Subject: AC servo motor for indexing axes

We build drives and motors for makers of packaging and woodworking machines, and sell them through automation dealers. We need an AC servo motor with a holding brake and an absolute encoder, about 3,000 a year. Dealers stock one version for many machines, so the cables must be able to leave forwards, sideways or backwards, set at installation. A dealer must also be able to change the encoder without taking the motor off the machine.

Ratings: 34 N m continuous at standstill, 87 N m peak, 7.9 kW at 3,800 rpm, from our 460 V class drive. Axes start and stop all day, so rotor inertia must stay under 0.005 kg m². A belt may pull 1,000 N at the middle of the shaft end; bearings should last 20,000 hours at full speed. Fitting a pulley may push the shaft with 500 N. With the power off, the brake must hold 25 N m; it gets 24 V DC.

It bolts to an IEC 60072 FF165 face: pilot 130 j6, four M10 screws on a 165 mm circle. The shaft end is 32 k6 x 80 with a 10 mm key and an M12 centre hole. Our cable sets end in M40 power and M23 17-way signal plugs, and the drive reads Hiperface multi-turn. With cables led forwards, the bay gives 370 mm behind the mounting face, 165 mm of width and 155 mm above the shaft centre. Mass: 30 kg at most, with lifting points.

It works in 40 °C air, in dust and coolant spray (IP66 with plugs mated), on an aluminium plate 300 mm square. There is no cooling air or water.

Works cost should stay under 900 euros, to leave the dealers their margin. We turn, mill, grind, cut gears, weld, wind, paint and test in house, and have steady suppliers of forgings, castings, sintered parts, rubber, profiles, mouldings, sheet metal, springs, stampings and circuit boards.

The designer's answer:

**Torque in a narrow bay**

The rating that sizes the motor is 34 N m at standstill with no fan. At 3,800 rpm, 7.9 kW is only 20 N m. The bay allows 370 mm behind the face and 165 mm of width, and brake and encoder must share that length.

An induction motor is cheap, but its rotor heats too, so without a fan I allow it about 10 kPa of shear in the air gap. Even with the frame at the full 165 mm and a bore of about 85 mm, it needs 34 / (2π x 0.0425² x 10,000) = 0.30 m of iron. Ends, brake and encoder add about 134 mm, and that overruns the bay. With permanent magnets I can allow 20 kPa. A 74 mm bore then needs 0.20 m, so the stack is 200 mm.

A wider, shorter magnet motor would also fit. But for equal torque the inertia of hubs and magnets grows with the square of the diameter, and an 85 mm bore brings the rotor to about 0.0051 kg m². I stay narrow. The mounting holes set the least width: they lie 58.3 mm off centre both ways, and a 143.5 mm square leaves about 7 mm of metal outside them.

The stator has twelve teeth with one coil each, and the rotor has eight poles. That gives 253 Hz at full speed, so the sheets are 0.35 mm M270-35A: 571 per motor, 1.7 million a year, which carries a progressive die. Each coil has 62 turns of 1.0 mm wire, with four in parallel per phase. One coil is about 29 m of wire, so a hot phase has 0.23 ohm, and 23 A loses 3 x 23² x 0.23 = 370 W.

The rotor is eight sintered hubs of 25 mm, each turned 1.875° against the next, which spreads the 15° cogging period over the length. Surface magnets are bonded to flats and banded with glass tape. At 3,800 rpm one 17 g magnet pulls about 90 N, so eight put 8 x 90 / 2π = 115 N into 10 mm² of band, or 12 MPa. The gap from band to stator is 0.8 mm.

**One section for heat, screws and mounting**

The 370 W must leave through the frame and flange. A cast body would need draft: 2° over 274 mm is almost 10 mm of extra wall at one end. An aluminium extrusion has none, and its die gives the notched corners, the ledges and the stator's keyway at no machining cost. At 820 m of profile a year the die pays, and the cost aim decides for it. The notches leave 1.8 mm beside the 16 mm heads of the M10 mounting screws.

The stack is shrunk in with 0.2 mm. With everything 100 K warmer, aluminium outgrows steel by 0.14 mm, so the nominal fit still grips. At the loose end of the tolerances almost nothing is left, so a 5 mm key also locks the stack. It lies 30° from the bottom, where the wall behind it is about 14 mm.

Front flange and rear bell are gravity die castings in A356. Milling them from plate wastes most of the metal, and pressure die casting risks pores at sealing faces. Both centre on 132 mm spigots with O-rings, and all their tie screws sit outside the seals.

**Shaft and bearings**

The bearings are 272 mm apart. A 1,000 N pull 40 mm in front of the face loads the front one with 1,000 x 327.5 / 272 = 1,204 N. A 6007, rated 16.8 kN, would last 11,900 hours at full speed. A 6207, rated 25.5 kN, reaches about 42,000. It is held both ways, by a shoulder in the flange and a screwed retainer. The rear 6205 slides in its bore against a wave spring, because the hot frame outgrows the shaft by about 0.3 mm between bearings.

The shaft is C45. Its weakest section under the belt is the 33 mm circlip groove: 1,000 N x 47 mm over 3,528 mm³ is 13 MPa before the notch effect. A notch factor of 3 makes it 40 MPa, and C45 bears about 250 MPa in fatigue. At 87 N m the key pushes with 5.4 kN on about 54 x 3 mm of the pulley, or 34 MPa.

**Holding with the power off**

A brake behind the encoder would have to come off at every encoder change. I put it between winding and rear bell, where it takes 36 mm. Six springs of 180 N press an armature on a friction disc with two faces. At a friction of 0.3 they hold 1,080 N x 2 x 0.3 x 39 mm = 25 N m, where springs of 150 N would hold only 21 N m. The coil must pull the armature back over 0.2 mm. I estimate 1,300 N when hot and at 21.6 V, still to be tested. Three ground spacers set the gap and stop the armature from turning.

**Leads, connectors and service**

Encoder, swivelling M40 and M23 receptacles, seals and bearings are bought; at 3,000 a year none is worth making. The power receptacle's 38 mm base and the encoder both fit a 42 mm long bell. The phase leads run from bus rings through a notch in the brake's rim and a window in the bell to the elbow. A silicone grommet keeps them apart as the elbow turns. Encoder and thermostat plug into a small board, from which ten wires go to the signal receptacle.

The wound and varnished stator drops into the hot frame from the rear. Flange and front bearing go onto the finished rotor, which enters from the front. Brake, rear bearing and bell follow from the rear, then encoder, board and connectors. The shaft seal goes in near the end, from outside, and can be changed there. For a new encoder the dealer removes the rear cover, a plug, the board's two screws, one centre screw and two tether screws, and then must set the new one to the rotor's field.

**Against the brief**

- 34 N m, 87 N m and 7.9 kW: winding and iron are sized for them, to be tested, but 34 N m continuous is missed, because encoder and board plugs can't be relied on in that heat. I estimate the frame at 120 °C on the plate given, so it carries a hot-surface warning plate on top, and the manual demands a guard on the machine that lets air through, where hands can reach the motor. Encoders and board plugs of this kind are usually rated below that, and the brake's 29 W coil warms the rear bell further. The heat in the bell is to be tested, and both must be replaced by types rated for what that test finds, and for no less than 120 °C; if no such Hiperface encoder can be had, the frame needs more cooling surface, which costs mass.
- 460 V class supply: met; I estimate 355 V at full speed.
- Inertia: met by calculation. Hubs 0.0020, magnets 0.0012, shaft 0.0006 and the rest 0.0003 make 0.0041 kg m², under the 0.005 allowed.
- Bearing life: met for fatigue, about 42,000 hours against 20,000. Grease life at these temperatures is to be worked out with the bearing maker and tested.
- 500 N push: met; it puts 125 N on each retainer screw, and an M4 of class 8.8 bears about 5,000 N.
- Brake, 25 N m: 25 N m by calculation at a friction of 0.3, to be tested. A slip could drop a hanging load, so I order the disc only with a friction of at least 0.3 guaranteed by its supplier. That leaves just 1% for weak springs, so every motor's brake is tested at 25 N m before it ships. Wear then brings a miss: the springs are pressed in by 4.25 mm, so 0.1 mm off the disc leaves 24.7 N m. The brake needs stronger springs and a coil to match. It doesn't hold the motor's full 34 N m. The disc's 0.1 mm of play on its square hub lets the shaft turn about 0.2° each way, and above half the holding torque the armature's play at its spacers adds as much again. Release at 24 V is to be tested too, since the springs leave the coil only about 220 N to spare by estimate.
- Bay: met with cables forwards. The motor reaches 334 mm behind the face, 139 mm above the shaft centre and 150 mm across the lifting eyes, within 370, 155 and 165 mm. Turned sideways, the power elbow stands 20 mm past the frame.
- Mass: about 27 kg as an estimate, to be weighed. Two screwed-in eyes lift it; they come off to clear the mounting screws. The two lower screws must be tight before that, while the motor still hangs, and the manual gives this order.
- FF165 face, shaft end, plugs and Hiperface: met as drawn, with a 130 j6 pilot, four 12 mm holes on 165 mm, a 32 k6 x 80 end with 10 mm key and M12, and M40 and 17-way M23 receptacles. Hiperface stays open until the hotter-rated encoder is found.
- Cable directions: met, 180° of swivel on each receptacle. Sideways, the two cables leave on opposite sides of the motor.
- Encoder change in place: met, though the board must be unscrewed first, since it overlaps the encoder's tether. The bay leaves 36 mm behind the cover's screws, which calls for an angled driver. Drawn out of the bell, the encoder reaches 356 mm of the 370.
- IP66: to be tested, the shaft seal above all. It has no dust lip; if it leaks, a type AS with one must replace it.
- 900 euros: not costed, which must be done before release. The extrusion, the castings and the bought units serve it.

The model that follows doesn't yet have an encoder and board plugs rated for the bell's heat, nor the stronger brake. That holds up its release.

design.py (build123d, millimetres) builds the pieces and their assembly, and ends with product, the parts list, where each made piece names the folder of its shop programs. Its other words: bodies: what moves as one, the first standing still; joins: how the copies of a body hold; joints: a tree, each at 0 in the pose drawn; after: joints that move first; holds_by: the pair that keeps a setting, or hand, or load; stops: copies that meet at the end of a range; springs: their two ends; cables: drawn only; order: each copy with the way it comes from, and how far; show: about six seconds of the product at work; stands: false if it is held, hung or bolted down; mounted: what a wall, door or bench holds; in_place: wound, tied or threaded where it sits; carries: the load of its use; yearly: how many are made in a year; spec: the ratings, loads, sizes and flows of such a product; drives: what moves each axis; tools: tool points with their payload; tolerances: datums, sizes and fits that matter, by piece. Part 1 of 2:

FILE: design.py
"""Brushless AC servo motor, 165 mm frame, with holding brake and absolute encoder.

Round pieces are built about Z, which is the motor's axis and points to the shaft end; their Y is up.
Sizes named *_at are stations on that axis, measured from the mounting face.
"""

from math import cos, hypot, radians, sin, sqrt, tan
from types import SimpleNamespace

from build123d import *


# Holes and fits
tap_drill = {3: 2.5, 4: 3.3, 5: 4.2, 6: 5.0, 12: 10.2}
pitch = {3: 0.5, 4: 0.7, 5: 0.8, 6: 1.0, 12: 1.75}
clear = {3: 3.4, 4: 4.5, 5: 5.5, 6: 6.6}
run_out = 3  # pitches of drilled hole under a blind thread
lead_in = 0.5
spigot_play = 0.05
bearing_grip = 0.01  # k5
stock = 1.0  # on the machined faces of castings
cast_draft, cast_fillet = 2, 1.5
mould_draft = 1

# Frame
frame_size = 143.5
half = frame_size / 2
ledge = 48.5
rib_edge = 35.5
groove_angle = 25
edge_r, notch_r, rib_r, groove_r = 1.5, 7, 4, 2
frame_length = 274
register_d, register_length = 132, 8
shoulder_d, stator_d, relief_d, relief_length = 124.5, 126, 127, 43
tie_screw = (65.5, 42.5)
front_tap, rear_tap, eye_tap = 16, 13, 12
eye_offset = 63.5
front_eye_at, rear_eye_at = -46, -253
eye_turns = (0, 96)
eye_ring_d, eye_wire, eye_height, eye_collar_d, eye_collar, eye_shank = 24, 4.6, 20, 12.5, 3.5, 10
sign_r, sign_corner_r, sign_thickness, sign_at = 29, 3, 0.3, -150

# Spigots and their O-rings
spigot_length = 7
cord = 2
gland_from, gland_width, gland_depth = 2, 2.8, 1.6

# Front flange: IEC 60072 FF165
flange_thickness = 14
flange_corner_r = 7
pilot_d, pilot_height = 130, 3.4
pilot_band = [-0.011, 0.014]  # j6
mount_circle, mount_hole = 165, 12
pocket_depth, pocket_r, pocket_flare = 8.5, 6.5, 28
flange_room_d, flange_floor_at = 120, -4
front_boss_d, flange_rib, flange_rib_at = 84, 5, -17
retainer_circle, retainer_boss_d, retainer_tap = 88, 11, 9
shaft_seal = (35, 52, 7)  # DIN 3760
seal_grip, seal_track_d = 0.25, 34.95  # the bearing passes over the track without scoring it
seal_lip_d, bearing_relief_d = 48, 63
front_bearing = (35, 72, 17)  # 6207
front_bearing_at = -24
bearing_proud = 0.1
retainer_d, retainer_thickness = 100, 2
frame_at = -flange_thickness - frame_length

# Rear bell; its depths run back from the joint face
bell_flange, bell_length = 4.5, 42
bell_lug_edge, bell_belly = 26, 17
cover_screw = (65.5, 29)
bell_root = dict(radius=71, lobe_at=(63.8, 29.5), lobe_r=7.5, blend=3)
bell_rim = dict(radius=69, lobe_at=cover_screw, lobe_r=4, blend=16)
pad_width, pad_top, pad_blend = 77, 76, 5
bell_room_d, bell_recess_d = 126, 120
brake_seat, bell_floor = 8, 13
rear_boss_d, rear_boss_height = 62, 9
brake_pilot_play = 0.2
rear_bearing = (25, 52, 15)  # 6205
rear_bearing_at = -295
preload_gap, shaft_hole_d = 2.5, 38
window, window_r, window_offset = (30, 19), 5, 46.5
post_d, encoder_post, board_post, earth_post = 8, 17, 21, 19
cover_tap = 7
wave_spring, waves, wave_press = (42, 51, 0.5), 4, 0.4
lug_length, lug_thickness, lug_barrel = 14, 1, 5
earth_washer = (4.3, 9, 0.5)  # DIN 137
earth_stud = (-36, 12)
cover_thickness = 2
cover_seal_d, cover_gland_width, cover_gland_depth = 130, 2.2, 1.15
rim_at = frame_at - bell_length

# Swivelling right-angle receptacles; heights from the pad, lengths from the swivel axis
power = SimpleNamespace(
    at=-308.5, offset=-19, flange=38, flange_height=6.5, screw=4, screw_pitch=31, screw_length=12, tap=7,
    neck_d=37, neck_top=17.5, waist_d=31, way_d=26, foot=20, axis=41, column_d=35, spine=3, cheek=18,
    barrel_d=43.5, barrel_from=33, barrel_to=48, nose_to=72.5, thread=40, pitch=1.5, mouth_d=35,
    insert=18, contact=14, seal_d=29, port_d=20, port_at=-312, port_depth=22)
feedback = SimpleNamespace(
    at=-305, offset=23, flange=27, flange_height=4, screw=3, screw_pitch=21, screw_length=10, tap=7,
    neck_d=26, neck_top=9, waist_d=20, way_d=16, foot=11, axis=28, column_d=24, spine=2, cheek=12,
    barrel_d=27, barrel_from=19, barrel_to=24, nose_to=42, thread=23, pitch=1, mouth_d=19,
    insert=12, contact=7, seal_d=18, port_d=10, port_at=-307.5, port_depth=22)
shell_turns, swivel_range = 7, 180
seam_angle, seam_width, seam_depth = 12, 0.8, 0.6
face_cord, swivel_depth, crimp_length = 1.5, 5, 4
power_lead_d, brake_lead_d, grommet_thickness, grommet_grip = 3.2, 1.5, 3, 0.8
power_lanes = [(5.5, 1.5), (0, 4), (-5.5, 1.5), (0, -6)]  # U, V, W, earth: across and along, in the port
brake_lanes = [(5, -3.5), (-5, -3.5)]
power_pin_d, brake_pin_d, signal_pin_d = 3.6, 2, 1
power_pins = [(8, 0), (0, -8), (-8, 0), (0, 8)]  # U, V, W, earth
brake_pins = [(6.5, 7), (-6.5, 7)]
signal_pin_rings = [(6.5, 11), (3.2, 5), (0, 1)]  # radius and count

# Stator: 12 teeth, each with 62 turns of 1.0 wire, four coils in parallel in each phase
teeth = 12
sheet, stack = 0.35, 200
sheets = int(stack / sheet)
stack_front_at = -41
stack_rear_at = stack_front_at - stack
shrink_fit = 0.2  # the frame still grips the stack at its working heat
stack_band = [-0.035, 0.075]  # the rim grows as the blanking die wears
stator_key, stator_key_seat, stator_key_play = 5, 60, 0.3
stator_key_angle = 300  # behind a tooth, where the frame's wall is thick
stator_key_length = stack - 0.5  # both end insulators seat on the stack, not on the key
stator_bore = 74
tooth_width, tooth_from, tooth_to = 11, 39.5, 54
slot_mouth, tip_r, slot_corner_r = 3, 38.6, 0.5
peg_circle, peg_hole, peg_length = 117, 3, 2.5
liner = 0.25
wedge_width, wedge_thickness = 8, 0.5
end_turn, coil_gap = 8, 2.5  # the gap is the winding needle's lane
insulator_floor, insulator_height, insulator_d, insulator_bore, insulator_wall = 2, 10.5, 123.4, 75, 1.8
horn_width, notch_width, notch_depth = 10, 6, 2
bus_wire, bus_sweep = 2, 350
bus_radius = {"star": 43.5, "U": 48.5, "V": 53.5, "W": 58.5}
bus_gap_angle = {"star": 285, "U": 285, "V": 285, "W": 103}
carrier_floor, carrier_height, carrier_bore, bus_groove, lead_hole = 1.5, 4, 81, 2.6, 1.6
carrier_at = stack_rear_at - insulator_height
bus_at = carrier_at - carrier_floor - bus_wire / 2
thermostat_size, thermostat_lead_angles = (5.5, 9, 7), (101.5, 104.5)

# Shaft
shaft_end_d, shaft_end = 32, 80  # IEC 60072
shaft_end_grip, shaft_end_band = 0.01, [-0.008, 0.008]  # k6
centre_tap = 28  # DIN 332 centre hole M12
key_size, keyway_depth, key_from = (10, 8, 59), 5, 20.5  # DIN 6885
key_grip, key_angle = 0.04, 235  # keyway P9
collar_d, core_d, neck_d, hub_seat_d, stub_d = 45, 40, 36, 30, 12
core_grip, slip = 0.06, 0.02  # the grip is H7/u6
core_band, front_seat_band, rear_seat_band = [0, 0.016], [-0.008, 0.003], [-0.008, 0.001]  # u6, k5, k5
stub_end_at, stub_tap = -315, 10
front_centre_d, rear_centre_d = 15, 6
front_clip, rear_clip = (33, 42), (28.6, 37)  # DIN 471 groove and ring diameters
clip_thickness, clip_groove = 1.5, 1.6
brake_key_size, brake_keyway_depth, hub_keyway_to = (8, 7, 18), 4, 18.3  # DIN 6885

# Rotor: 8 poles on 8 hubs, skewed by one cogging period in all
poles, hubs = 8, 8
hub_length = stack / hubs
skew = 15 / hubs
rotor_hub_d, magnet_seat, magnet_width, magnet_d = 68, 31, 22, 71.6
band = 0.4
balance_ring = 4

# Brake: 6 springs x 180 N x 2 faces x 0.3 friction x 39 mm = 25 N m
brake_d, brake_body_length = 114, 22
brake_turn = 20  # brings the cable notch under the power receptacle
cable_notch, cable_notch_floor, cable_notch_r = 34, 47.5, 5.5
coil_groove, coil_groove_depth = (73, 90), 16
brake_circle = 102
spring_angles, spacer_angles, brake_screw_angles = range(0, 360, 60), (30, 150, 270), (45, 135, 225, 315)
spring_d, spring_wire, spring_coils, spring_free, spring_fitted, spring_pocket = 8, 1.6, 6, 20.25, 16, 8.5
air_gap, plate, disc = 0.2, 4.6, 5  # the gap is set by grinding the spacers to suit disc and armature
plate_bore, disc_d = 62, 92
spacer_d, spacer_play, spacer_edge, countersink_d = 8, 0.4, 0.3, 9
spacer_length = air_gap + plate + disc
spacer_tap, brake_tap, brake_lead_hole, lead_sleeve = 7, 8, 5.2, (4, 5)
drive_square, drive_corner_r, drive_play, drive_length = 44, 8, 0.1, 13
brake_hub_length, brake_hub_neck = 22, 42
brake_at = frame_at - brake_seat
pole_face_at = brake_at + brake_body_length
armature_at = pole_face_at + air_gap
pressure_plate_at = pole_face_at + spacer_length
brake_key_at = pole_face_at + brake_hub_length / 2

# Encoder and junction board
encoder_d, encoder_length, encoder_hub_d, encoder_web, encoder_tap = 50, 23, 18, 4, 7
tether_thickness, tether_d, tether_bore, tether_arm = 0.3, 57, 52, 10
tether_span, encoder_screw_span = 70, 40
tether_angle = 60
encoder_at = frame_at - encoder_post - tether_thickness
board_size, board_thickness, board_offset = (28, 46), 1.6, 42
board_holes, board_hole = [(-9, 10), (-9, -10)], 3.2
board_at = frame_at - board_post
header_pitch, header_depth, header_height, header_mouth = 1.25, 5, 4.3, 22
plug_out, plug_play, plug_barb = 2.5, 0.1, 0.35
headers = {"feedback": (10, 4, 1), "thermostat": (2, -9, 1), "encoder": (8, 4 + header_pitch, -1)}  # ways, place across, upper or lower edge


def polar(radius, angle):
    return radius * cos(radians(angle)), radius * sin(radians(angle))


def turned(point, angle):
    return tuple(Vector(point).rotate(Axis.Z, angle))[:2]


def eightfold(point):
    """A point beside one corner of the square, and its seven mirror images."""
    return [turned(p, angle) for angle in range(0, 360, 90) for p in (point, point[::-1])]


def half_section(points):
    """A face of (radius, z) points, to revolve about Z."""
    with BuildSketch(Plane.XZ) as section:
        Polygon(*points, align=None)
    return section.sketch


def ring_section(bore, outside, z0, z1):
    return half_section([(bore / 2, z0), (outside / 2, z0), (outside / 2, z1), (bore / 2, z1)])


def tapped(size, depth):
    """The room of a blind tapped hole, from z = 0 down."""
    with BuildPart() as hole:
        core, floor = tap_drill[size] / 2, depth + run_out * pitch[size]
        revolve(half_section([(0, 0), (size / 2, 0), (size / 2, -depth), (core, -depth), (core, -floor), (0, -floor - core * tan(radians(20)))]), Axis.Z)
    return hole.part


def underside(points, z):
    """Places on a face that looks toward -Z."""
    return [Location((x, y, z), (180, 0, 0)) for x, y in points]


def corners_at(sketch, *points):
    """The sketch's vertices at these points and at their mirror images."""
    return [v for v in sketch.vertices() if any(hypot(abs(v.X) - x, abs(v.Y) - y) < 0.01 for x, y in points)]


def edges_at(part, z, d=None):
    """The round edges at one height; with d, only those near that diameter."""
    edges = part.edges().filter_by(GeomType.CIRCLE).filter_by_position(Axis.Z, z - 0.01, z + 0.01)
    return [edge for edge in edges if d is None or abs(edge.radius - d / 2) < 2 * stock]


STANDING = (Align.CENTER, Align.CENTER, Align.MIN)
HANGING = (Align.CENTER, Align.CENTER, Align.MAX)
mount_holes = [polar(mount_circle / 2, angle) for angle in range(45, 360, 90)]
retainer_screws = [polar(retainer_circle / 2, angle) for angle in range(45, 360, 90)]
spring_places = [polar(brake_circle / 2, angle) for angle in spring_angles]
spacer_places = [polar(brake_circle / 2, angle) for angle in spacer_angles]
brake_taps = [polar(brake_circle / 2, angle) for angle in brake_screw_angles]
brake_screws = [turned(point, brake_turn) for point in brake_taps]
brake_lead_r = sum(coil_groove) / 4
encoder_posts = [polar(tether_span / 2, tether_angle + angle) for angle in (0, 180)]
encoder_screws = [(0, side * encoder_screw_span / 2) for side in (1, -1)]
board_posts = [(board_offset - x, y) for x, y in board_holes]
eye_places = [(-eye_offset, front_eye_at), (eye_offset, rear_eye_at)]
tooth_angles = [k * 360 / teeth for k in range(teeth)]
half_pitch = 180 / teeth
coil_from, coil_to = tooth_from + 2 * liner, tooth_to - 2 * liner
spring_floor = rear_bearing_at - preload_gap - frame_at


# ---------------------------------------------------------------- housing


def frame_outline(edge=rib_edge, belly=groove_angle):
    """A square with notched corners; each upright side has a round belly between two ribs, top and bottom are flat."""
    root = polar(half, belly)
    with BuildSketch() as outline:
        with BuildLine():
            side = [root, (half, edge), (half, ledge), (ledge, ledge), (ledge, half)]
            Polyline(*side, *[(-x, y) for x, y in reversed(side)])
            mirror(about=Plane.XZ)
            for angle in (0, 180):
                CenterArc((0, 0), half, angle - belly, 2 * belly)
        make_face()
        fillet(corners_at(outline, (half, ledge), (ledge, half)), edge_r)
        fillet(corners_at(outline, (ledge, ledge)), notch_r)
        fillet(corners_at(outline, (half, edge)), rib_r)
        fillet(corners_at(outline, root), groove_r)
    return outline.sketch


def register_bore(face, way):
    """The seat of a spigot and its O-ring: (radius, z) from the joint face in."""
    return [(register_d / 2 + lead_in, face), (register_d / 2, face + way * 2 * lead_in), (register_d / 2, face + way * register_length)]


def frame_bore():
    """Register, relief, and stator seat with its shoulder: (radius, z) from the rear end."""
    shoulder = stack_front_at - frame_at
    return [*register_bore(0, 1), (relief_d / 2 + lead_in, register_length), (relief_d / 2, register_length + 2 * lead_in), (relief_d / 2, relief_length),
            (stator_d / 2, relief_length + 2 * lead_in), (stator_d / 2, shoulder), (shoulder_d / 2, shoulder)]


def stator_keyway(play=0):
    """The section of the key under the stack; the frame's groove for it is extruded"""
    with BuildSketch() as keyway:
        with PolarLocations(stator_key_seat, 1, stator_key_angle):
            Rectangle(stator_key + play, stator_key + play, align=(Align.MIN, Align.CENTER))
        fillet(keyway.vertices(), slot_corner_r)
    return keyway.sketch


def make_frame():
    with BuildPart() as frame:
        extrude(frame_outline(), frame_length, dir=(0, 0, 1))
        revolve(half_section([(0, 0), *frame_bore(), (shoulder_d / 2, frame_length - register_length), *reversed(register_bore(frame_length, -1)),
                              (0, frame_length)]), Axis.Z, mode=Mode.SUBTRACT)
        extrude(stator_keyway(stator_key_play), frame_length, mode=Mode.SUBTRACT)
        with Locations([(x, y, frame_length) for x, y in eightfold(tie_screw)]):
            add(tapped(6, front_tap), mode=Mode.SUBTRACT)
        with Locations(underside(eightfold(tie_screw), 0)):
            add(tapped(4, rear_tap), mode=Mode.SUBTRACT)
        with Locations([Location((x, ledge, at - frame_at), (-90, 0, 0)) for x, at in eye_places]):
            add(tapped(6, eye_tap), mode=Mode.SUBTRACT)
    return frame.part


def spigot_profile(face, way):
    """A spigot with its O-ring gland and lead-in: (radius, z) from the joint face to the tip."""
    r, root = (register_d - spigot_play) / 2, register_d / 2 - gland_depth
    steps = [(r, 0), (r, gland_from), (root, gland_from), (root, gland_from + gland_width), (r, gland_from + gland_width),
             (r, spigot_length - lead_in), (r - lead_in, spigot_length)]
    return [(radius, face + way * z) for radius, z in steps]


def screw_pocket():
    """The open pocket round one of the flange's tie screws."""
    x, y = tie_screw
    with BuildPart() as pocket:
        with BuildSketch(Plane.XY.offset(-pocket_depth)):
            with BuildLine():
                back = CenterArc(tie_screw, pocket_r, 80, 145)
                Polyline(back @ 1, (half, pocket_flare), (half + pocket_r, pocket_flare), (half + pocket_r, y + pocket_r), back @ 0)
            make_face()
        extrude(amount=pocket_depth + 2 * stock, taper=-cast_draft)
    return pocket.part


def flange_casting():
    back, boss_end = -flange_thickness - stock, front_bearing_at + bearing_proud - stock
    tip = back - spigot_length
    with BuildPart() as casting:
        with BuildSketch(Plane.XY.offset(back)):
            RectangleRounded(frame_size, frame_size, flange_corner_r)
        extrude(amount=flange_thickness + 2 * stock, taper=cast_draft)
        with PolarLocations(0, 4):
            add(screw_pocket(), mode=Mode.SUBTRACT)
            add(screw_pocket().mirror(Plane.XZ), mode=Mode.SUBTRACT)
        with BuildSketch(Plane.XY.offset(stock)):
            Circle(pilot_d / 2 + stock)
        extrude(amount=pilot_height, taper=cast_draft)
        with BuildSketch(Plane.XY.offset(back)):
            Circle(register_d / 2 + stock)
        extrude(amount=-spigot_length, taper=cast_draft)
        # Cored room, bearing boss, screw bosses and ribs
        with BuildSketch(Plane.XY.offset(tip)):
            Circle(flange_room_d / 2)
        extrude(amount=flange_floor_at - tip, taper=cast_draft, mode=Mode.SUBTRACT)
        with BuildSketch(Plane.XY.offset(boss_end)):
            Circle(front_boss_d / 2)
        extrude(amount=flange_floor_at - boss_end, taper=-cast_draft)
        fillet(edges_at(casting, flange_floor_at), 2 * cast_fillet)
        with BuildSketch(Plane.XY.offset(boss_end)):
            with Locations(retainer_screws):
                Circle(retainer_boss_d / 2)
        extrude(amount=-boss_end, taper=-cast_draft)
        with BuildSketch(Plane.XY.offset(flange_rib_at)):
            with PolarLocations((flange_room_d + front_boss_d) / 4, 8):
                Rectangle((flange_room_d - front_boss_d) / 2 + 2, flange_rib)
        extrude(amount=-flange_rib_at, taper=-cast_draft)
        shoulder = front_bearing_at + front_bearing[2] - stock
        with BuildSketch(Plane.XY.offset(boss_end)):
            Circle(front_bearing[1] / 2 - stock)
        extrude(amount=shoulder - boss_end, taper=cast_draft, mode=Mode.SUBTRACT)
        for z, d in ((stock, pilot_d), (back, register_d), (shoulder, front_bearing[1])):
            fillet(edges_at(casting, z, d), cast_fillet)
        with BuildSketch(Plane.XY.offset(shoulder)):
            Circle(seal_lip_d / 2 - stock)
        extrude(amount=pilot_height + stock - shoulder, taper=cast_draft, mode=Mode.SUBTRACT)
    return casting.part


def front_bearing_bore():
    """Bearing seat, relief and the lip behind the seal: (radius, z) from the boss's end."""
    seat, boss_end, shoulder = front_bearing[1] / 2, front_bearing_at + bearing_proud, front_bearing_at + front_bearing[2]
    return [(seat + lead_in, boss_end), (seat, boss_end + lead_in), (seat, shoulder), (bearing_relief_d / 2, shoulder),
            (bearing_relief_d / 2 - lead_in, shoulder + lead_in), (seal_lip_d / 2, shoulder + lead_in)]


def seal_bore():
    seat, floor = shaft_seal[1] / 2, pilot_height - shaft_seal[2]
    return [(seat + lead_in, pilot_height), (seat, pilot_height - 2 * lead_in), (seat, floor), (seal_lip_d / 2, floor)]


def make_front_flange():
    far, boss_end = frame_size, front_bearing_at + bearing_proud
    tip, room = -flange_thickness - spigot_length, flange_room_d / 2 - stock
    with BuildPart() as flange:
        add(flange_casting())
        # Mounting face, pilot and bores
        revolve(half_section([(far, 0), (pilot_d / 2, 0), (pilot_d / 2, pilot_height - lead_in), (pilot_d / 2 - lead_in, pilot_height),
                              (0, pilot_height), (0, far), (far, far)]), Axis.Z, mode=Mode.SUBTRACT)
        revolve(half_section([(0, boss_end), *front_bearing_bore(), *reversed(seal_bore()), (0, pilot_height)]), Axis.Z, mode=Mode.SUBTRACT)
        # Joint face, spigot and the end of the boss
        revolve(half_section([(far, -flange_thickness), *spigot_profile(-flange_thickness, -1), (room, tip), (room, boss_end),
                              (0, boss_end), (0, -far), (far, -far)]), Axis.Z, mode=Mode.SUBTRACT)
        with Locations(mount_holes):
            Hole(mount_hole / 2)
        with Locations(eightfold(tie_screw)):
            Hole(clear[6] / 2)
        with Locations(underside(retainer_screws, boss_end)):
            add(tapped(4, retainer_tap), mode=Mode.SUBTRACT)
    return flange.part


def make_bearing_retainer():
    with BuildPart() as retainer:
        with BuildSketch():
            Circle(retainer_d / 2)
            Circle(bearing_relief_d / 2, mode=Mode.SUBTRACT)
            with Locations(retainer_screws):
                Circle(clear[4] / 2, mode=Mode.SUBTRACT)
        extrude(amount=retainer_thickness)
    return retainer.part


def bell_outline(radius, lobe_at, lobe_r, blend):
    """The bell's round wall with its eight screw ribs blended in."""
    with BuildSketch() as outline:
        Circle(radius)
        for point in eightfold(lobe_at):
            with Locations(Plane(point, x_dir=-Vector(point), z_dir=(0, 0, 1))):
                Circle(lobe_r)
        fillet([v for v in outline.vertices() if abs(v.Y) > lobe_r], blend)
    return outline.sketch


def bell_casting():
    rim, outline = -bell_length - stock, frame_outline(bell_lug_edge, bell_belly)
    with BuildPart() as casting:
        lean = (stock + bell_flange) * tan(radians(cast_draft))
        loft([Pos(Z=stock) * outline, Pos(Z=-bell_flange) * offset(outline, -lean, mode=Mode.PRIVATE)], ruled=True)
        loft([Pos(Z=-bell_flange) * bell_outline(**bell_root), Pos(Z=rim) * bell_outline(**bell_rim)], ruled=True)
        # Connector pad
        with BuildSketch(Plane.XY.offset(stock)):
            with Locations((0, pad_top + 1.5 * stock)):
                Rectangle(pad_width, pad_top / 2, align=(Align.CENTER, Align.MAX))
        extrude(amount=rim - stock, taper=cast_draft / 2)
        feet = [edge for edge in casting.edges() if abs(abs(edge.center().X) - pad_width / 2) < stock and ledge < edge.center().Y < tie_screw[0]]
        fillet([edge for edge in feet if edge.length > bell_length / 2], pad_blend)
        # Spigot, brake recess and bearing boss
        with BuildSketch(Plane.XY.offset(stock)):
            Circle(register_d / 2 + stock)
        extrude(amount=spigot_length, taper=cast_draft)
        with BuildSketch(Plane.XY.offset(spigot_length + stock)):
            Circle(bell_recess_d / 2 - stock / 2)
        extrude(amount=-spigot_length - brake_seat, taper=cast_draft, mode=Mode.SUBTRACT)
        with BuildSketch(Plane.XY.offset(stock - brake_seat)):
            Circle(rear_boss_d / 2 + stock)
        extrude(amount=brake_seat + rear_boss_height, taper=cast_draft)
        with BuildSketch(Plane.XY.offset(rear_boss_height + stock)):
            Circle(rear_bearing[1] / 2 - stock)
        extrude(amount=spring_floor - rear_boss_height, taper=cast_draft, mode=Mode.SUBTRACT)
        for z, d in ((stock, register_d), (stock - brake_seat, None), (spring_floor + stock, None)):
            fillet(edges_at(casting, z, d), cast_fillet)
        # Encoder room with its posts, shaft hole and cable window
        with BuildSketch(Plane.XY.offset(rim)):
            Circle(bell_room_d / 2)
        extrude(amount=-bell_floor - rim, taper=cast_draft, mode=Mode.SUBTRACT)
        fillet(edges_at(casting, -bell_floor), 2 * cast_fillet)
        for places, top in ((encoder_posts, encoder_post), (board_posts, board_post), ([earth_stud], earth_post)):
            with BuildSketch(Plane.XY.offset(-top - stock)):
                with Locations(places):
                    Circle(post_d / 2)
            extrude(amount=top + stock - bell_floor, taper=-2 * cast_draft)
        fillet(edges_at(casting, -bell_floor, post_d), cast_fillet)
        with BuildSketch(Plane.XY.offset(stock - brake_seat)):
            Circle(shaft_hole_d / 2)
            with Locations(polar(window_offset, 90 + brake_turn)):
                RectangleRounded(*window, window_r, rotation=brake_turn)
        extrude(amount=brake_seat - stock - bell_floor, taper=cast_draft, mode=Mode.SUBTRACT)
    return casting.part


def rear_bearing_bore():
    seat = (rear_bearing[1] + slip) / 2  # H7: the outer ring floats
    return [(seat + lead_in, rear_boss_height), (seat, rear_boss_height - lead_in), (seat, spring_floor)]


def receptacle_screws(size):
    """The four screws of a receptacle: (offset, station)."""
    return [(size.offset + i * size.screw_pitch / 2, size.at + j * size.screw_pitch / 2) for i, j in ((1, 1), (1, -1), (-1, -1), (-1, 1))]


def on_pad(offset, at):
    return Location((offset, pad_top, at - frame_at), (-90, 0, 0))


def make_rear_bell():
    far, boss, recess = frame_size, (rear_boss_d - brake_pilot_play) / 2, bell_recess_d / 2
    with BuildPart() as bell:
        add(bell_casting())
        # Joint face, spigot, brake seat, brake pilot and bearing bore
        revolve(half_section([(far, 0), *spigot_profile(0, 1), (recess, spigot_length), (recess, -brake_seat), (boss, -brake_seat),
                              (boss, rear_boss_height - lead_in), (boss - lead_in, rear_boss_height), *rear_bearing_bore(),
                              (0, spring_floor), (0, far), (far, far)]), Axis.Z, mode=Mode.SUBTRACT)
        # Rim, pad, the gland of the cover's O-ring and the tops of the posts
        with Locations((0, 0, -bell_length)):
            Cylinder(far, 2 * stock, align=HANGING, mode=Mode.SUBTRACT)
        with Locations(on_pad(0, frame_at)):
            Box(far, far, 2 * stock, align=STANDING, mode=Mode.SUBTRACT)
        revolve(ring_section(cover_seal_d, cover_seal_d + 2 * cover_gland_width, -bell_length, cover_gland_depth - bell_length), Axis.Z, mode=Mode.SUBTRACT)
        for places, top, size in ((encoder_posts, encoder_post, 3), (board_posts, board_post, 3), ([earth_stud], earth_post, 4)):
            with Locations(underside(places, -top)):
                Cylinder(post_d * 0.6, 2 * stock, align=STANDING, mode=Mode.SUBTRACT)
                Cylinder(size / 2, top - brake_seat, align=HANGING, mode=Mode.SUBTRACT)
        with Locations(eightfold(tie_screw)):
            Hole(clear[4] / 2)
        with Locations(brake_screws):
            Hole(clear[5] / 2)
        with Locations(underside(eightfold(cover_screw), -bell_length)):
            add(tapped(3, cover_tap), mode=Mode.SUBTRACT)
        for size in (power, feedback):
            with Locations(on_pad(size.offset, size.port_at)):
                Cylinder(size.port_d / 2, size.port_depth, align=HANGING, mode=Mode.SUBTRACT)
            with Locations([on_pad(*place) for place in receptacle_screws(size)]):
                add(tapped(size.screw, size.tap), mode=Mode.SUBTRACT)
    return bell.part


def make_rear_cover():
    """Lies on the bare rim of the bell, which earths it."""
    with BuildPart() as cover:
        extrude(bell_outline(**bell_rim), cover_thickness)
        with Locations(eightfold(cover_screw)):
            Hole(clear[3] / 2)
    return cover.part


# ---------------------------------------------------------------- stator


def slot_corners():
    """A winding slot about +X, from inside the bore round to it again."""
    side = [(stator_bore / 2 - 2, slot_mouth / 2), (tip_r, slot_mouth / 2),
            turned((tooth_from, -tooth_width / 2), half_pitch), turned((tooth_to, -tooth_width / 2), half_pitch)]
    return [*[(x, -y) for x, y in side], (tooth_to / cos(radians(half_pitch)), 0), *reversed(side)]


def slot_outline():
    with BuildSketch() as slot:
        Polygon(*slot_corners(), align=None)
        fillet(slot.vertices(), slot_corner_r)
    return slot.sketch


def make_stator_lamination():
    with BuildPart() as lamination:
        with BuildSketch():
            Circle((stator_d + shrink_fit) / 2)
            Circle(stator_bore / 2, mode=Mode.SUBTRACT)
            with PolarLocations(0, teeth, half_pitch):
                add(slot_outline(), mode=Mode.SUBTRACT)
            with PolarLocations(peg_circle / 2, 3):
                Circle(peg_hole / 2, mode=Mode.SUBTRACT)
            add(stator_keyway(stator_key_play / 3), mode=Mode.SUBTRACT)
        extrude(amount=sheet)
    return lamination.part


def make_stator_key():
    """Keys every sheet to the frame; it is shut in between the two end insulators."""
    with BuildPart() as key:
        extrude(stator_keyway(), stator_key_length)
    return key.part


def make_slot_liner():
    with BuildPart() as paper:
        with BuildSketch():
            add(slot_outline())
            offset(amount=-liner, mode=Mode.SUBTRACT)
            Circle(tip_r, mode=Mode.SUBTRACT)
        extrude(amount=stack + 2 * insulator_floor)
    return paper.part


def make_slot_wedge():
    """Shuts the slot's mouth after winding, and laps both edges of the liner."""
    with BuildPart() as wedge:
        with BuildSketch():
            Polygon(*slot_corners()[1:-1], align=None)
            offset(amount=-liner)
            offset(amount=-wedge_thickness, mode=Mode.SUBTRACT)
            Rectangle(tooth_to, wedge_width, align=(Align.MIN, Align.CENTER), mode=Mode.INTERSECT)
        extrude(amount=stack + 2 * insulator_floor)
    return wedge.part


def make_end_insulator():
    r, lean = insulator_d / 2, insulator_height * tan(radians(mould_draft))
    with BuildPart() as insulator:
        revolve(half_section([(insulator_bore / 2, 0), (r, 0), (r - lean, insulator_height), (r - insulator_wall + lean, insulator_height),
                              (r - insulator_wall, insulator_floor), (insulator_bore / 2, insulator_floor)]), Axis.Z)
        with BuildSketch():
            with PolarLocations(0, teeth, half_pitch):
                add(slot_outline())
        extrude(amount=insulator_floor, mode=Mode.SUBTRACT)
        # Horns keep the end turns out of the bore
        with BuildSketch(Plane.XY.offset(insulator_floor)):
            with PolarLocations(tooth_from, teeth):
                Rectangle(insulator_wall, horn_width, align=(Align.MAX, Align.CENTER))
        extrude(amount=end_turn, taper=mould_draft)
        # Pegs clock it on the stack, notches clock the bus carrier
        with BuildSketch():
            with PolarLocations(peg_circle / 2, 3):
                Circle(peg_hole / 2 - 0.1)
        extrude(amount=-peg_length, taper=3 * mould_draft)
        with PolarLocations(r, 3):
            with Locations((0, 0, insulator_height)):
                Box(3 * insulator_wall, notch_width, notch_depth, align=HANGING, mode=Mode.SUBTRACT)
    return insulator.part


def make_stator_coil():
    """One tooth's winding, about the middle of the stack; its turns are drawn as one body"""
    inside = stack + 2 * insulator_floor
    with BuildPart() as coil:
        for x in (coil_from, coil_to):
            with BuildSketch(Plane.YZ.offset(x)):
                RectangleRounded(2 * x * tan(radians(half_pitch)) - coil_gap, inside + 2 * end_turn, end_turn)
        loft(ruled=True)
        with BuildSketch(Plane.YZ):
            Rectangle(tooth_width + 2 * liner, inside)
        extrude(amount=tooth_to, mode=Mode.SUBTRACT)
    return coil.part


def coil_leads():
    """Ring and angle of each coil's start and finish."""
    return [(ring, angle) for k, angle in enumerate(tooth_angles) for ring in ("UVW"[k % 3], "star")]


def make_bus_carrier():
    r = insulator_d / 2
    with BuildPart() as carrier:
        lean = carrier_height * tan(radians(mould_draft))
        revolve(half_section([(carrier_bore / 2, 0), (r, 0), (r - lean, -carrier_height), (carrier_bore / 2 + lean, -carrier_height)]), Axis.Z)
        for radius in bus_radius.values():
            inner, outer = radius - bus_groove / 2, radius + bus_groove / 2
            revolve(half_section([(inner, -carrier_floor), (outer, -carrier_floor), (outer + lean, -carrier_height), (inner - lean, -carrier_height)]),
                    Axis.Z, mode=Mode.SUBTRACT)
        with BuildSketch():
            with PolarLocations(r - 0.2, 3):
                Rectangle(carrier_floor, notch_width - 0.2, align=(Align.MAX, Align.CENTER))
        extrude(amount=notch_depth - 0.2, taper=3 * mould_draft)
        with Locations([polar(bus_radius[ring], angle) for ring, angle in coil_leads() + [("W", a) for a in thermostat_lead_angles]]):
            Hole(lead_hole / 2)
    return carrier.part


def bus_ring(name):
    with BuildPart() as ring:
        with BuildSketch(Plane.XZ):
            with Locations((bus_radius[name], 0)):
                Circle(bus_wire / 2)
        revolve(axis=Axis.Z, revolution_arc=bus_sweep)
    return ring.part


def make_star_ring():
    return bus_ring("star")


def make_bus_ring_u():
    return bus_ring("U")


def make_bus_ring_v():
    return bus_ring("V")


def make_bus_ring_w():
    return bus_ring("W")


def make_thermostat():
    with BuildPart() as thermostat:
        Box(*thermostat_size, align=(Align.MIN, Align.CENTER, Align.MAX))
        fillet(thermostat.edges().filter_by(Axis.Y), 1)
    return thermostat.part


# ---------------------------------------------------------------- rotor


def shaft_steps():
    """Diameter and end station of each step, from the collar out: toward the front, and toward the rear."""
    front = [(front_bearing[0] + bearing_grip, 0), (shaft_end_d + shaft_end_grip, shaft_end)]
    rear = [(core_d + core_grip, stack_rear_at - balance_ring - 1), (neck_d, pole_face_at + brake_hub_length),
            (hub_seat_d - slip, rear_bearing_at + rear_bearing[2]), (rear_bearing[0] + bearing_grip, rear_bearing_at - 1), (stub_d - slip, stub_end_at)]
    return [(collar_d, front_bearing_at), *front], [(collar_d, stack_front_at + balance_ring), *rear]


def stepped(steps, way):
    """(radius, z) along falling steps, each with a lead-in at its end."""
    points = []
    for k, (d, end) in enumerate(steps):
        points += [(d / 2, steps[k - 1][1])] * (k > 0) + [(d / 2, end - way * 2 * lead_in), (d / 2 - lead_in, end)]
    return points


def clip_grooves():
    """Diameter and rear flank of both circlip grooves."""
    return [(front_clip[0], front_bearing_at + front_bearing[2]), (rear_clip[0], pole_face_at - clip_groove)]


def make_shaft():
    front, rear = shaft_steps()
    with BuildPart() as shaft:
        revolve(half_section([(0, stub_end_at), *reversed(stepped(rear, -1)), *stepped(front, 1), (0, shaft_end)]), Axis.Z)
        revolve(ring_section(seal_track_d, collar_d, front_bearing_at + front_bearing[2], 0), Axis.Z, mode=Mode.SUBTRACT)
        for d, at in clip_grooves():
            revolve(ring_section(d, collar_d, at, at + clip_groove), Axis.Z, mode=Mode.SUBTRACT)
        with BuildSketch(Plane.YZ.offset(shaft_end_d / 2 - keyway_depth)):
            with Locations((0, key_from + shaft_end / 2)):
                SlotOverall(shaft_end, key_size[0] - key_grip, rotation=90)
        with BuildSketch(Plane.YZ.offset(hub_seat_d / 2 - brake_keyway_depth)):
            with Locations((0, brake_key_at)):
                SlotOverall(brake_key_size[2], brake_key_size[0], rotation=90)
        extrude(amount=keyway_depth, mode=Mode.SUBTRACT)
        with Locations((0, 0, shaft_end)):
            add(tapped(12, centre_tap), mode=Mode.SUBTRACT)
        with Locations(underside([(0, 0)], stub_end_at)):
            add(tapped(4, stub_tap), mode=Mode.SUBTRACT)
        # 60 degree centres
        for d, at, way in ((front_centre_d, shaft_end, -1), (rear_centre_d, stub_end_at, 1)):
            revolve(half_section([(0, at), (d / 2, at), (0, at + way * d / 2 / tan(radians(30)))]), Axis.Z, mode=Mode.SUBTRACT)
    return shaft.part


def make_shaft_key():
    width, height, length = key_size
    with BuildPart() as key:
        with BuildSketch(Plane.YZ):
            with Locations((0, width / 2)):
                Circle(width / 2)
                Rectangle(width, length - width / 2, align=(Align.CENTER, Align.MIN))
        extrude(amount=height)
        chamfer(key.faces().sort_by(Axis.X)[-1].edges(), 0.4)
    return key.part


def make_brake_key():
    width, height, length = brake_key_size
    with BuildPart() as key:
        with BuildSketch(Plane.YZ):
            SlotOverall(length, width, rotation=90)
        extrude(amount=height)
    return key.part


def rotor_hub_outline():
    """Eight flat seats, with ridges between them that place the magnets."""
    with BuildSketch() as outline:
        RegularPolygon(rotor_hub_d / 2, poles, major_radius=False)
        with PolarLocations(magnet_seat, poles):
            Rectangle(magnet_width, magnet_width + 0.2, align=(Align.MIN, Align.CENTER), mode=Mode.SUBTRACT)
        chamfer([v for v in outline.vertices() if hypot(v.X, v.Y) > rotor_hub_d / 2], lead_in)
    return outline.sketch


def make_rotor_hub():
    with BuildPart() as hub:
        extrude(rotor_hub_outline(), hub_length)
        Hole(core_d / 2)
        chamfer(hub.edges(Select.LAST).filter_by(GeomType.CIRCLE), lead_in)
    return hub.part


def make_rotor_magnet():
    with BuildPart() as magnet:
        with BuildSketch():
            Circle(magnet_d / 2)
            with Locations((magnet_seat, 0)):
                Rectangle(magnet_width, magnet_width, align=(Align.MIN, Align.CENTER), mode=Mode.INTERSECT)
        extrude(amount=(hub_length - 0.4) / 2, both=True)
    return magnet.part


def make_rotor_band():
    with BuildPart() as sleeve:
        revolve(ring_section(magnet_d, magnet_d + 2 * band, 0, stack), Axis.Z)
    return sleeve.part


def make_balance_ring():
    with BuildPart() as ring:
        revolve(ring_section(core_d, rotor_hub_d, 0, balance_ring), Axis.Z)
        chamfer(ring.edges().filter_by(GeomType.CIRCLE).sort_by(SortBy.RADIUS)[:2], lead_in)
    return ring.part


# ---------------------------------------------------------------- brake


def brake_outline():
    """The brake's rim, with the notch that the motor's leads pass through."""
    with BuildSketch() as outline:
        Circle(brake_d / 2)
        with Locations((0, cable_notch_floor)):
            RectangleRounded(cable_notch, cable_notch, cable_notch_r, align=(Align.CENTER, Align.MIN), mode=Mode.SUBTRACT)
    return outline.sketch


def make_brake_body():
    top = brake_body_length
    with BuildPart() as body:
        extrude(brake_outline(), top)
        Hole(rear_boss_d / 2)
        chamfer(body.edges(Select.LAST).filter_by(GeomType.CIRCLE), lead_in)
        revolve(ring_section(*coil_groove, top - coil_groove_depth, top), Axis.Z, mode=Mode.SUBTRACT)
        with Locations([(x, y, top) for x, y in spring_places]):
            Hole(spring_pocket / 2, spring_fitted - air_gap)
        with Locations([(x, y, top) for x, y in spacer_places]):
            add(tapped(4, spacer_tap), mode=Mode.SUBTRACT)
        with Locations(underside(brake_taps, 0)):
            add(tapped(5, brake_tap), mode=Mode.SUBTRACT)
        with Locations((0, brake_lead_r)):
            Hole(brake_lead_hole / 2)
    return body.part


def make_brake_coil():
    with BuildPart() as coil:
        revolve(ring_section(coil_groove[0] + 0.4, coil_groove[1] - 0.4, 0, coil_groove_depth - 1), Axis.Z)
    return coil.part


def make_brake_spring():
    with BuildPart() as spring:
        revolve(ring_section(spring_d - 2 * spring_wire, spring_d, 0, spring_fitted), Axis.Z)
    return spring.part


def make_brake_armature():
    with BuildPart() as armature:
        with BuildSketch():
            add(brake_outline())
            Circle(plate_bore / 2, mode=Mode.SUBTRACT)
            for angle in spacer_angles:
                with Locations(polar((brake_circle + spacer_d) / 2, angle)):
                    SlotCenterToCenter(spacer_d, spacer_d + spacer_play, rotation=angle, mode=Mode.SUBTRACT)
        extrude(amount=plate)
    return armature.part


def make_pressure_plate():
    with BuildPart() as pressure_plate:
        extrude(brake_outline(), plate)
        Hole(plate_bore / 2)
        with Locations([(x, y, plate) for x, y in spacer_places]):
            CounterSinkHole(clear[4] / 2, countersink_d / 2, counter_sink_angle=90)
    return pressure_plate.part


def make_brake_spacer():
    with BuildPart() as spacer:
        Cylinder(spacer_d / 2, spacer_length, align=STANDING)
        chamfer(spacer.edges().filter_by(GeomType.CIRCLE), spacer_edge)
        Hole(clear[4] / 2)
    return spacer.part


def make_friction_disc():
    with BuildPart() as lining:
        with BuildSketch():
            Circle(disc_d / 2)
            RectangleRounded(drive_square, drive_square, drive_corner_r, mode=Mode.SUBTRACT)
        extrude(amount=disc)
    return lining.part


def make_brake_hub():
    with BuildPart() as hub:
        with BuildSketch():
            RectangleRounded(drive_square - drive_play, drive_square - drive_play, drive_corner_r)
        extrude(amount=drive_length)
        chamfer(hub.faces().sort_by(Axis.Z)[0].edges(), lead_in)
        Cylinder(brake_hub_neck / 2, brake_hub_length, align=STANDING)
        Hole(hub_seat_d / 2)
        chamfer(hub.edges(Select.LAST).filter_by(GeomType.CIRCLE), lead_in)
        Box(hub_keyway_to, brake_key_size[0], brake_hub_length, align=(Align.MIN, Align.CENTER, Align.MIN), mode=Mode.SUBTRACT)
    return hub.part


# ---------------------------------------------------------------- feedback


def make_encoder_tether():
    """Stiff against turning; its narrow ring lies outside the encoder's case, and gives as the frame grows with heat."""
    with BuildPart() as tether:
        with BuildSketch() as outline:
            Circle(tether_d / 2)
            SlotCenterToCenter(tether_span, tether_arm)
            Circle(tether_bore / 2, mode=Mode.SUBTRACT)
            with PolarLocations(encoder_screw_span / 2, 2, 90):
                Circle(tether_arm / 2)
                Rectangle(tether_arm, tether_arm, align=(Align.MIN, Align.CENTER))
            roots = [(sqrt(tether_d**2 - tether_arm**2) / 2, tether_arm / 2), (tether_arm / 2, sqrt(tether_bore**2 - tether_arm**2) / 2)]
            fillet(corners_at(outline, *roots), 2)
            with Locations((tether_span / 2, 0), (-tether_span / 2, 0), *encoder_screws):
                Circle(clear[3] / 2, mode=Mode.SUBTRACT)
        extrude(amount=tether_thickness)
    return tether.part


def make_encoder_case():
    with BuildPart() as case:
        Cylinder(encoder_d / 2, encoder_length, align=HANGING)
        chamfer(case.edges().sort_by(Axis.Z)[0], 1.5)
        Hole(encoder_hub_d / 2 + 0.05)
        with Locations(encoder_screws):
            Hole(3 / 2, encoder_tap)
    return case.part


def make_encoder_hub():
    floor = stub_end_at - encoder_at
    with BuildPart() as hub:
        revolve(half_section([(stub_d / 2, 1), (encoder_hub_d / 2, 1), (encoder_hub_d / 2, -encoder_length), (4, -encoder_length), (4, floor - encoder_web),
                              (clear[4] / 2, floor - encoder_web), (clear[4] / 2, floor), (stub_d / 2, floor)]), Axis.Z)
    return hub.part


def make_junction_board():
    with BuildPart() as board:
        with BuildSketch():
            Rectangle(*board_size)
            with Locations(board_holes):
                Circle(board_hole / 2, mode=Mode.SUBTRACT)
        extrude(amount=board_thickness)
    return board.part


def make_plug(ways, play=0):
    """JST GH crimp housing; it pulls out toward +Y. Its latch is drawn as a keying rib with a barb"""
    length, rib_top = plug_out + header_depth - 1.5, header_height - 0.5
    with BuildPart() as plug:
        with Locations((0, plug_out, header_height / 2)):
            Box((ways + 1) * header_pitch + play, length, header_height - 1.8, align=(Align.CENTER, Align.MAX, Align.CENTER))
            Box(header_pitch + play, length, rib_top - header_height / 2, align=(Align.CENTER, Align.MAX, Align.MIN))
        with BuildSketch(Plane.YZ):
            Polygon((-2.2, rib_top), (-1, rib_top), (-1, rib_top + plug_barb), (-1.3, rib_top + plug_barb), align=None)
        extrude(amount=header_pitch / 2, both=True)
    return plug.part


def make_header(ways):
    """JST GH side-entry header, its mouth at y = 0, with a window for the plug's barb."""
    with BuildPart() as header:
        Box((ways + 1) * header_pitch + 2, header_depth, header_height, align=(Align.CENTER, Align.MAX, Align.MIN))
        add(make_plug(ways, plug_play), mode=Mode.SUBTRACT)
        with Locations((0, plug_play - 1, header_height)):
            Box(header_pitch + plug_play, 1.5, 1, align=(Align.CENTER, Align.MAX, Align.MAX), mode=Mode.SUBTRACT)
    return header.part


# ---------------------------------------------------------------- receptacles: Z up from the pad, the mouth toward +X


def make_receptacle_base(size):
    with BuildPart() as base:
        with BuildSketch():
            RectangleRounded(size.flange, size.flange, 3)
        extrude(amount=size.flange_height)
        fillet(base.faces().sort_by(Axis.Z)[-1].edges(), 0.6)
        Cylinder(size.neck_d / 2, size.neck_top, align=STANDING)
        fillet(base.faces().sort_by(Axis.Z)[-1].edges(), 1)
        Cylinder(size.waist_d / 2, size.foot + swivel_depth, align=STANDING)
        Hole(size.way_d / 2)
        revolve(ring_section(size.seal_d - 0.5, size.seal_d + 2.5 * face_cord, 0, 0.8 * face_cord), Axis.Z, mode=Mode.SUBTRACT)
        with GridLocations(size.screw_pitch, size.screw_pitch, 2, 2):
            Hole(clear[size.screw] / 2)
            with Locations((0, 0, size.flange_height)):
                Cylinder(size.screw + 0.4, size.neck_top, align=STANDING, mode=Mode.SUBTRACT)
    return base.part


def make_receptacle_elbow(size):
    r, barrel = size.column_d / 2, size.barrel_d / 2
    top, crown, throat = size.axis + barrel - 0.2, 1.2 * barrel, r - size.spine / 2
    cheek_top, chin = size.axis + 0.65 * barrel, size.axis - r / 2
    with BuildPart() as elbow:
        # Column with the cap's screw spine, and the throat toward the barrel, under one crown
        with Locations((0, 0, size.foot)):
            Cylinder(r, top, align=STANDING)
        fillet(edges_at(elbow, size.foot), size.spine / 2)
        with BuildSketch(Plane.XY.offset(size.foot + 2)):
            with Locations((1 - r, 0)):
                RectangleRounded(2 * size.spine, 3 * size.spine, 0.6 * size.spine)
        extrude(amount=top)
        with BuildSketch(Plane.XZ):
            Polygon((0, size.foot + 2), (r - 2, size.foot + 2), (size.barrel_from, chin), (size.barrel_from, top + 1), (0, top + 1), align=None)
        extrude(amount=throat, both=True)
        with BuildSketch(Plane.YZ):
            with Locations((0, top - crown)):
                Circle(crown)
                Rectangle(2 * crown, top, align=(Align.CENTER, Align.MAX))
        extrude(amount=size.nose_to, both=True, mode=Mode.INTERSECT)
        # Seam of the cap
        with BuildSketch(Plane.XY.rotated((0, seam_angle, 0)).offset(cheek_top - 3)):
            with Locations((-cheek_top * sin(radians(seam_angle)) - size.spine, 0)):
                Rectangle(2 * (r + size.spine), 3 * r)
        seam = extrude(amount=seam_width, mode=Mode.PRIVATE)
        with BuildPart(mode=Mode.SUBTRACT):
            add(seam)
            Cylinder(r - seam_depth, 2 * top, align=STANDING, mode=Mode.SUBTRACT)
            Box(size.barrel_from, 2 * (throat - seam_depth), top, align=(Align.MIN, Align.CENTER, Align.MIN), mode=Mode.SUBTRACT)
        # Raised cheeks, and the cap's latch ribs
        with BuildPart() as cheeks:
            with BuildSketch(Plane.XZ) as cheek:
                front = size.barrel_from - size.spine
                Polygon((size.cheek, size.foot + 2 + size.spine), (front, chin), (front, cheek_top), (size.cheek, cheek_top), align=None)
                fillet(cheek.vertices().group_by(Axis.Y)[-1].sort_by(Axis.X)[0], (front - size.cheek) / 2)
            extrude(amount=r, both=True)
            fillet(cheeks.faces().filter_by(Axis.Y).edges(), size.spine / 3)
        with BuildSketch(Plane.XY.offset(size.axis - size.spine)):
            with Locations((front - size.spine / 2, 0), (size.barrel_from - 0.5, 0)):
                SlotOverall(2 * r + size.spine, 0.8 * size.spine, rotation=90)
        extrude(amount=cheek_top - size.axis + 1)
        # Barrel, and the boss of the swivel's catch under it
        with BuildSketch(Plane.XY.offset(size.axis)) as section:
            Polygon((0, 0), (size.barrel_to, 0), (size.barrel_to, barrel), (size.barrel_from - 1, barrel), (front - 1, throat - 1), (0, throat - 1), align=None)
            fillet(section.vertices().group_by(Axis.Y)[-1], size.spine / 2)
        revolve(axis=Axis((0, 0, size.axis), (1, 0, 0)))
        with BuildSketch(Plane.YZ.offset(size.neck_d / 2 + 1)):
            with Locations((0, size.axis - barrel / 2 - 1)):
                SlotOverall(barrel, 3 * size.spine, rotation=90)
        extrude(amount=front - size.neck_d / 2)
        # Swivel seat, wire way and the seat of the shell
        Cylinder(size.waist_d / 2 + 0.05, size.foot + swivel_depth, align=STANDING, mode=Mode.SUBTRACT)
        Cylinder(size.way_d / 2, size.axis + size.way_d / 2, align=STANDING, mode=Mode.SUBTRACT)
        for d, start in ((size.way_d - 1, 0), (size.mouth_d + 2, size.barrel_from + 2)):
            with BuildSketch(Plane.YZ.offset(start)):
                with Locations((0, size.axis)):
                    Circle(d / 2)
            extrude(amount=size.nose_to, mode=Mode.SUBTRACT)
    return elbow.part


def make_receptacle_shell(size):
    """The threaded shell, along Z from the face of the barrel; its thread is drawn as rings"""
    r, length, seat = size.thread / 2, size.nose_to - size.barrel_to, size.barrel_from + 2 - size.barrel_to
    root, start = r - 0.55 * size.pitch, length - (shell_turns + 2) * size.pitch
    ridges = [(radius, start + (k + step) * size.pitch) for k in range(shell_turns) for radius, step in ((root, 0), (r, 0.4), (r, 0.6))]
    collar = [(root, start - 4.5), (r, start - 4), (r, start - 2.5), (root, start - 2)]
    with BuildPart() as shell:
        revolve(half_section([(size.mouth_d / 2, seat), (size.mouth_d / 2 + 1, seat), (size.mouth_d / 2 + 1, 0), (root, 0), *collar, *ridges,
                              (root, start + shell_turns * size.pitch), (root, length - lead_in), (root - lead_in, length), (size.mouth_d / 2, length)]), Axis.Z)
    return shell.part


def make_receptacle_insert(size, pins):
    """The insulator, along Z from the floor of its seat, with a polarising key; pins: (diameter, places)."""
    with BuildPart() as insert:
        Cylinder(size.mouth_d / 2, size.insert, align=STANDING)
        with Locations((0, size.mouth_d / 2 - 0.2)):
            Box(2, 1.5, size.insert + size.contact, align=(Align.CENTER, Align.MAX, Align.MIN))
        for d, places in pins:
            with Locations(places):
                Hole(d / 2)
    return insert.part


def make_lead_grommet():
    """Keeps the six leads apart and off the edge of the bell's port; they slide a little in it as the swivel twists them"""
    with BuildPart() as grommet:
        with BuildSketch():
            Circle((power.port_d + grommet_grip) / 2)
            for d, lanes in ((power_lead_d, power_lanes), (brake_lead_d, brake_lanes)):
                with Locations([(along, across) for across, along in lanes]):
                    Circle(d / 2, mode=Mode.SUBTRACT)
        extrude(amount=grommet_thickness)
    return grommet.part


def make_contact(size, d):
    with BuildPart() as contact:
        Cylinder(d / 2, size.insert + size.contact, align=STANDING)
        fillet(contact.edges().sort_by(Axis.Z)[-1], 0.4 * d)
        Cylinder(0.65 * d, crimp_length, align=HANGING)
    return contact.part


# ---------------------------------------------------------------- standard parts


def make_lifting_eye():
    with BuildPart() as eye:
        neck = eye_height - eye_ring_d / 2
        revolve(half_section([(0, -eye_shank), (3, -eye_shank), (3, 0), (eye_collar_d / 2, 0), (eye_collar_d / 2, eye_collar - 1), (eye_collar_d / 2 - 1, eye_collar),
                              (4, eye_collar + 1), (3.5, neck - 1), (0, neck - 1)]), Axis.Z)
        with Locations((0, 0, eye_height)):
            Torus(eye_ring_d / 2, eye_wire / 2, rotation=(90, 0, 0))
    return eye.part


def make_warning_plate():
    with BuildPart() as sign:
        with BuildSketch() as outline:
            RegularPolygon(sign_r, 3)
            fillet(outline.vertices(), sign_corner_r)
        extrude(amount=sign_thickness)
    return sign.part


def make_cap_screw(d, length):
    """ISO 4762"""
    head, key = {4: (7, 3), 5: (8.5, 4), 6: (10, 5)}[d]
    with BuildPart() as screw:
        Cylinder(head / 2, d, align=STANDING)
        Cylinder(d / 2, length, align=HANGING)
        ends = screw.edges().filter_by(GeomType.CIRCLE).sort_by(Axis.Z)
        chamfer([ends[0], ends[-1]], d / 10)
        with BuildSketch(Plane.XY.offset(d)):
            RegularPolygon(key / 2, 6, major_radius=False)
        extrude(amount=-0.55 * d, mode=Mode.SUBTRACT)
    return screw.part


def make_button_screw(d, length):
    """ISO 7380"""
    head, height, key = {3: (5.7, 1.65, 2), 4: (7.6, 2.2, 2.5)}[d]
    with BuildPart() as screw:
        with BuildSketch(Plane.XZ):
            with BuildLine():
                line = Polyline((0.42 * d, height), (0, height), (0, -length), (d / 2, -length), (d / 2, 0), (head / 2, 0), (head / 2, 0.15 * height))
                RadiusArc(line @ 0, line @ 1, 0.6 * head)
            make_face()
        revolve(axis=Axis.Z)
        with BuildSketch(Plane.XY.offset(height)):
            RegularPolygon(key / 2, 6, major_radius=False)
        extrude(amount=-0.6 * height, mode=Mode.SUBTRACT)
    return screw.part

def make_pan_screw(d, length):
    """ISO 7045"""
    head, height = {3: (5.6, 2.4), 4: (8, 3.1)}[d]
    with BuildPart() as screw:
        Cylinder(head / 2, height, align=STANDING)
        fillet(screw.edges().sort_by(Axis.Z)[-1], 0.55 * height)
        Cylinder(d / 2, length, align=HANGING)
        with BuildSketch(Plane.XY.offset(height)):
            Rectangle(d * 0.9, d / 5)
            Rectangle(d / 5, d * 0.9)
        extrude(amount=-height / 2, mode=Mode.SUBTRACT)
    return screw.part


def make_countersunk_screw(d, length):
    """ISO 10642"""
    with BuildPart() as screw:
        revolve(half_section([(0, 0), (1.12 * d, 0), (d / 2, -0.62 * d), (d / 2, -length), (0, -length)]), Axis.Z)
        with BuildSketch():
            RegularPolygon(0.31 * d, 6, major_radius=False)
        extrude(amount=-0.44 * d, mode=Mode.SUBTRACT)
    return screw.part


def make_bearing_ring(size, inner):
    bore, outside, width = size
    split = bore + 0.32 * (outside - bore)
    with BuildPart() as ring:
        revolve(ring_section(bore, split, 0, width) if inner else ring_section(split + 0.5, outside, 0, width), Axis.Z)
        chamfer(ring.edges().filter_by(GeomType.CIRCLE).group_by(SortBy.RADIUS)[0 if inner else -1], lead_in)
        with Locations((0, 0, width / 2)):
            Torus(split / 2, 1 if inner else 1.02, mode=Mode.ADD if inner else Mode.SUBTRACT)
    return ring.part


def make_shaft_seal():
    shaft, outside, width = shaft_seal[0] / 2 - seal_grip, (shaft_seal[1] + seal_grip) / 2, shaft_seal[2]
    with BuildPart() as seal:
        revolve(half_section([(outside, 0), (outside, width), (shaft + 1.5, width), (shaft + 1.5, 4), (shaft, 1.8), (shaft, 1), (shaft + 1, 0.5),
                              (shaft + 3, 0.5), (shaft + 3, width - 2), (outside - 2, width - 2), (outside - 2, 0)]), Axis.Z)
    return seal.part


def make_o_ring(bore, thickness):
    with BuildPart() as ring:
        Torus((bore + thickness) / 2, thickness / 2)
    return ring.part


def make_circlip(groove, outside):
    with BuildPart() as clip:
        with BuildSketch():
            with Locations((-0.8, 0)):
                Circle(outside / 2 - 1.3)
            with Locations((groove / 2 + 2.6, 3.6), (groove / 2 + 2.6, -3.6)):
                Circle(2.7)
                Circle(1.25, mode=Mode.SUBTRACT)
            Circle(groove / 2, mode=Mode.SUBTRACT)
            Rectangle(outside, 2.2, align=(Align.MIN, Align.CENTER), mode=Mode.SUBTRACT)
        extrude(amount=clip_thickness)
    return clip.part


def make_wave_spring():
    """Pressed in by 1 mm, of which the hot frame gives back a third; drawn only a few tenths higher than its gap"""
    bore, outside, strip = wave_spring
    rise, span = preload_gap + wave_press - strip, 360 // waves
    with BuildPart() as spring:
        for start in range(0, 360, span):
            for angle in range(start, start + span + 1, span // 10):
                with BuildSketch(Plane.XZ.rotated((0, 0, angle))):
                    with Locations(((bore + outside) / 4, strip / 2 + rise * sin(radians(waves * angle / 2)) ** 2)):
                        Rectangle((outside - bore) / 2, strip)
            loft(ruled=True)
    return spring.part


def make_lead_bush():
    with BuildPart() as bush:
        revolve(ring_section(*lead_sleeve, 0, brake_body_length - coil_groove_depth), Axis.Z)
    return bush.part


def make_earth_washer():
    with BuildPart() as washer:
        revolve(ring_section(*earth_washer[:2], 0, earth_washer[2]), Axis.Z)
    return washer.part


def make_earth_lug():
    """Ring terminal M4, its barrel toward +Y."""
    with BuildPart() as lug:
        with BuildSketch():
            Circle(post_d / 2)
            Rectangle(4, lug_length, align=(Align.CENTER, Align.MIN))
            Circle(clear[4] / 2, mode=Mode.SUBTRACT)
        extrude(amount=lug_thickness)
        with BuildSketch(Plane.XZ.offset(-lug_length)):
            with Locations((0, lug_barrel / 2 + 0.1)):
                Circle(lug_barrel / 2)
        extrude(amount=lug_length / 2)
    return lug.part


# ---------------------------------------------------------------- places

motor = Plane((0, 0, half), x_dir=(0, 1, 0), z_dir=(1, 0, 0))
BACK = Rot(0, 180, 0)


def at(station, point=(0, 0), angle=0):
    return motor.location * Pos(*point, station) * Rot(Z=angle)


def base_place(size):
    return Pos(size.at, size.offset, half + pad_top)


def barrel_place(size, along, point=(0, 0)):
    return at(size.at + along, (size.offset + point[0], pad_top + size.axis + point[1]))


def insert_place(size, point=(0, 0)):
    return barrel_place(size, size.barrel_from + 2, point)


def brake_place(station, point=(0, 0)):
    return at(station, turned(point, brake_turn), brake_turn)


def header_place(name):
    _, across, edge = headers[name]
    return board_place * Pos(across, edge * header_mouth, board_thickness) * Rot(Z=90 - 90 * edge)


def bus_place(name):
    return at(bus_at, angle=bus_gap_angle[name] + (360 - bus_sweep) / 2)


board_place = at(board_at, (board_offset, 0)) * BACK
encoder_place = at(encoder_at, angle=tether_angle)
hub_places = [at(stack_front_at - (k + 1) * hub_length, angle=key_angle + k * skew) for k in range(hubs)]
signal_pins = [polar(radius, 270 + k * 360 / count) for radius, count in signal_pin_rings for k in range(count)]
gland_middle = gland_from + gland_width / 2

if __name__ == "__main__":
    lamination, slot_liner, coil, insulator = make_stator_lamination(), make_slot_liner(), make_stator_coil(), make_end_insulator()
    rotor_hub, magnet, end_ring, eye = make_rotor_hub(), make_rotor_magnet(), make_balance_ring(), make_lifting_eye()
    slot_wedge, spring, spacer = make_slot_wedge(), make_brake_spring(), make_brake_spacer()
    power_contact, brake_contact, signal_contact = make_contact(power, power_pin_d), make_contact(power, brake_pin_d), make_contact(feedback, signal_pin_d)
    flange_screw, bell_screw, brake_screw = make_cap_screw(6, 20), make_cap_screw(4, 16), make_cap_screw(5, 12)
    retainer_screw, plate_screw = make_button_screw(4, 10), make_countersunk_screw(4, 20)
    power_screw, feedback_screw = [make_button_screw(size.screw, size.screw_length) for size in (power, feedback)]
    long_pan_screw, short_pan_screw = make_pan_screw(3, 8), make_pan_screw(3, 6)

    assembly = Compound(children=[
        at(frame_at) * make_frame(),  # Frame-1
        at(0) * make_front_flange(),  # Front flange-1
        at(frame_at) * make_rear_bell(),  # Rear bell-1
        at(rim_at + cover_gland_depth / 2) * make_o_ring(cover_seal_d, face_cord),  # Cover O ring-1
        at(rim_at - cover_thickness) * make_rear_cover(),  # Rear cover-1
        *[at(-pocket_depth, p) * flange_screw for p in eightfold(tie_screw)],  # Flange screw
        *[at(frame_at - bell_flange, p) * BACK * bell_screw for p in eightfold(tie_screw)],  # Bell screw
        *[at(rim_at - cover_thickness, p) * BACK * long_pan_screw for p in eightfold(cover_screw)],  # Cover screw
        at(-flange_thickness - gland_middle) * make_o_ring(register_d - 2 * cord, cord),  # Front O ring-1
        at(frame_at + gland_middle) * make_o_ring(register_d - 2 * cord, cord),  # Rear O ring-1
        *[Pos(station, y, half + ledge) * Rot(Z=turn) * eye for (y, station), turn in zip(eye_places, eye_turns)],  # Lifting eye
        Pos(sign_at, 0, frame_size) * make_warning_plate(),  # Warning plate-1

        *[at(stack_front_at - (k + 1) * stack / sheets) * lamination for k in range(sheets)],  # Stator lamination
        at(stack_rear_at + (stack - stator_key_length) / 2) * make_stator_key(),  # Stator key-1
        *[at(stack_rear_at - insulator_floor, angle=a + half_pitch) * slot_liner for a in tooth_angles],  # Slot liner
        *[at(stack_rear_at - insulator_floor, angle=a + half_pitch) * slot_wedge for a in tooth_angles],  # Slot wedge
        at(stack_front_at) * insulator,  # End insulator-1
        at(stack_rear_at) * Rot(X=180) * insulator,  # End insulator-2
        *[at(stack_front_at - stack / 2, angle=a) * coil for a in tooth_angles],  # Stator coil
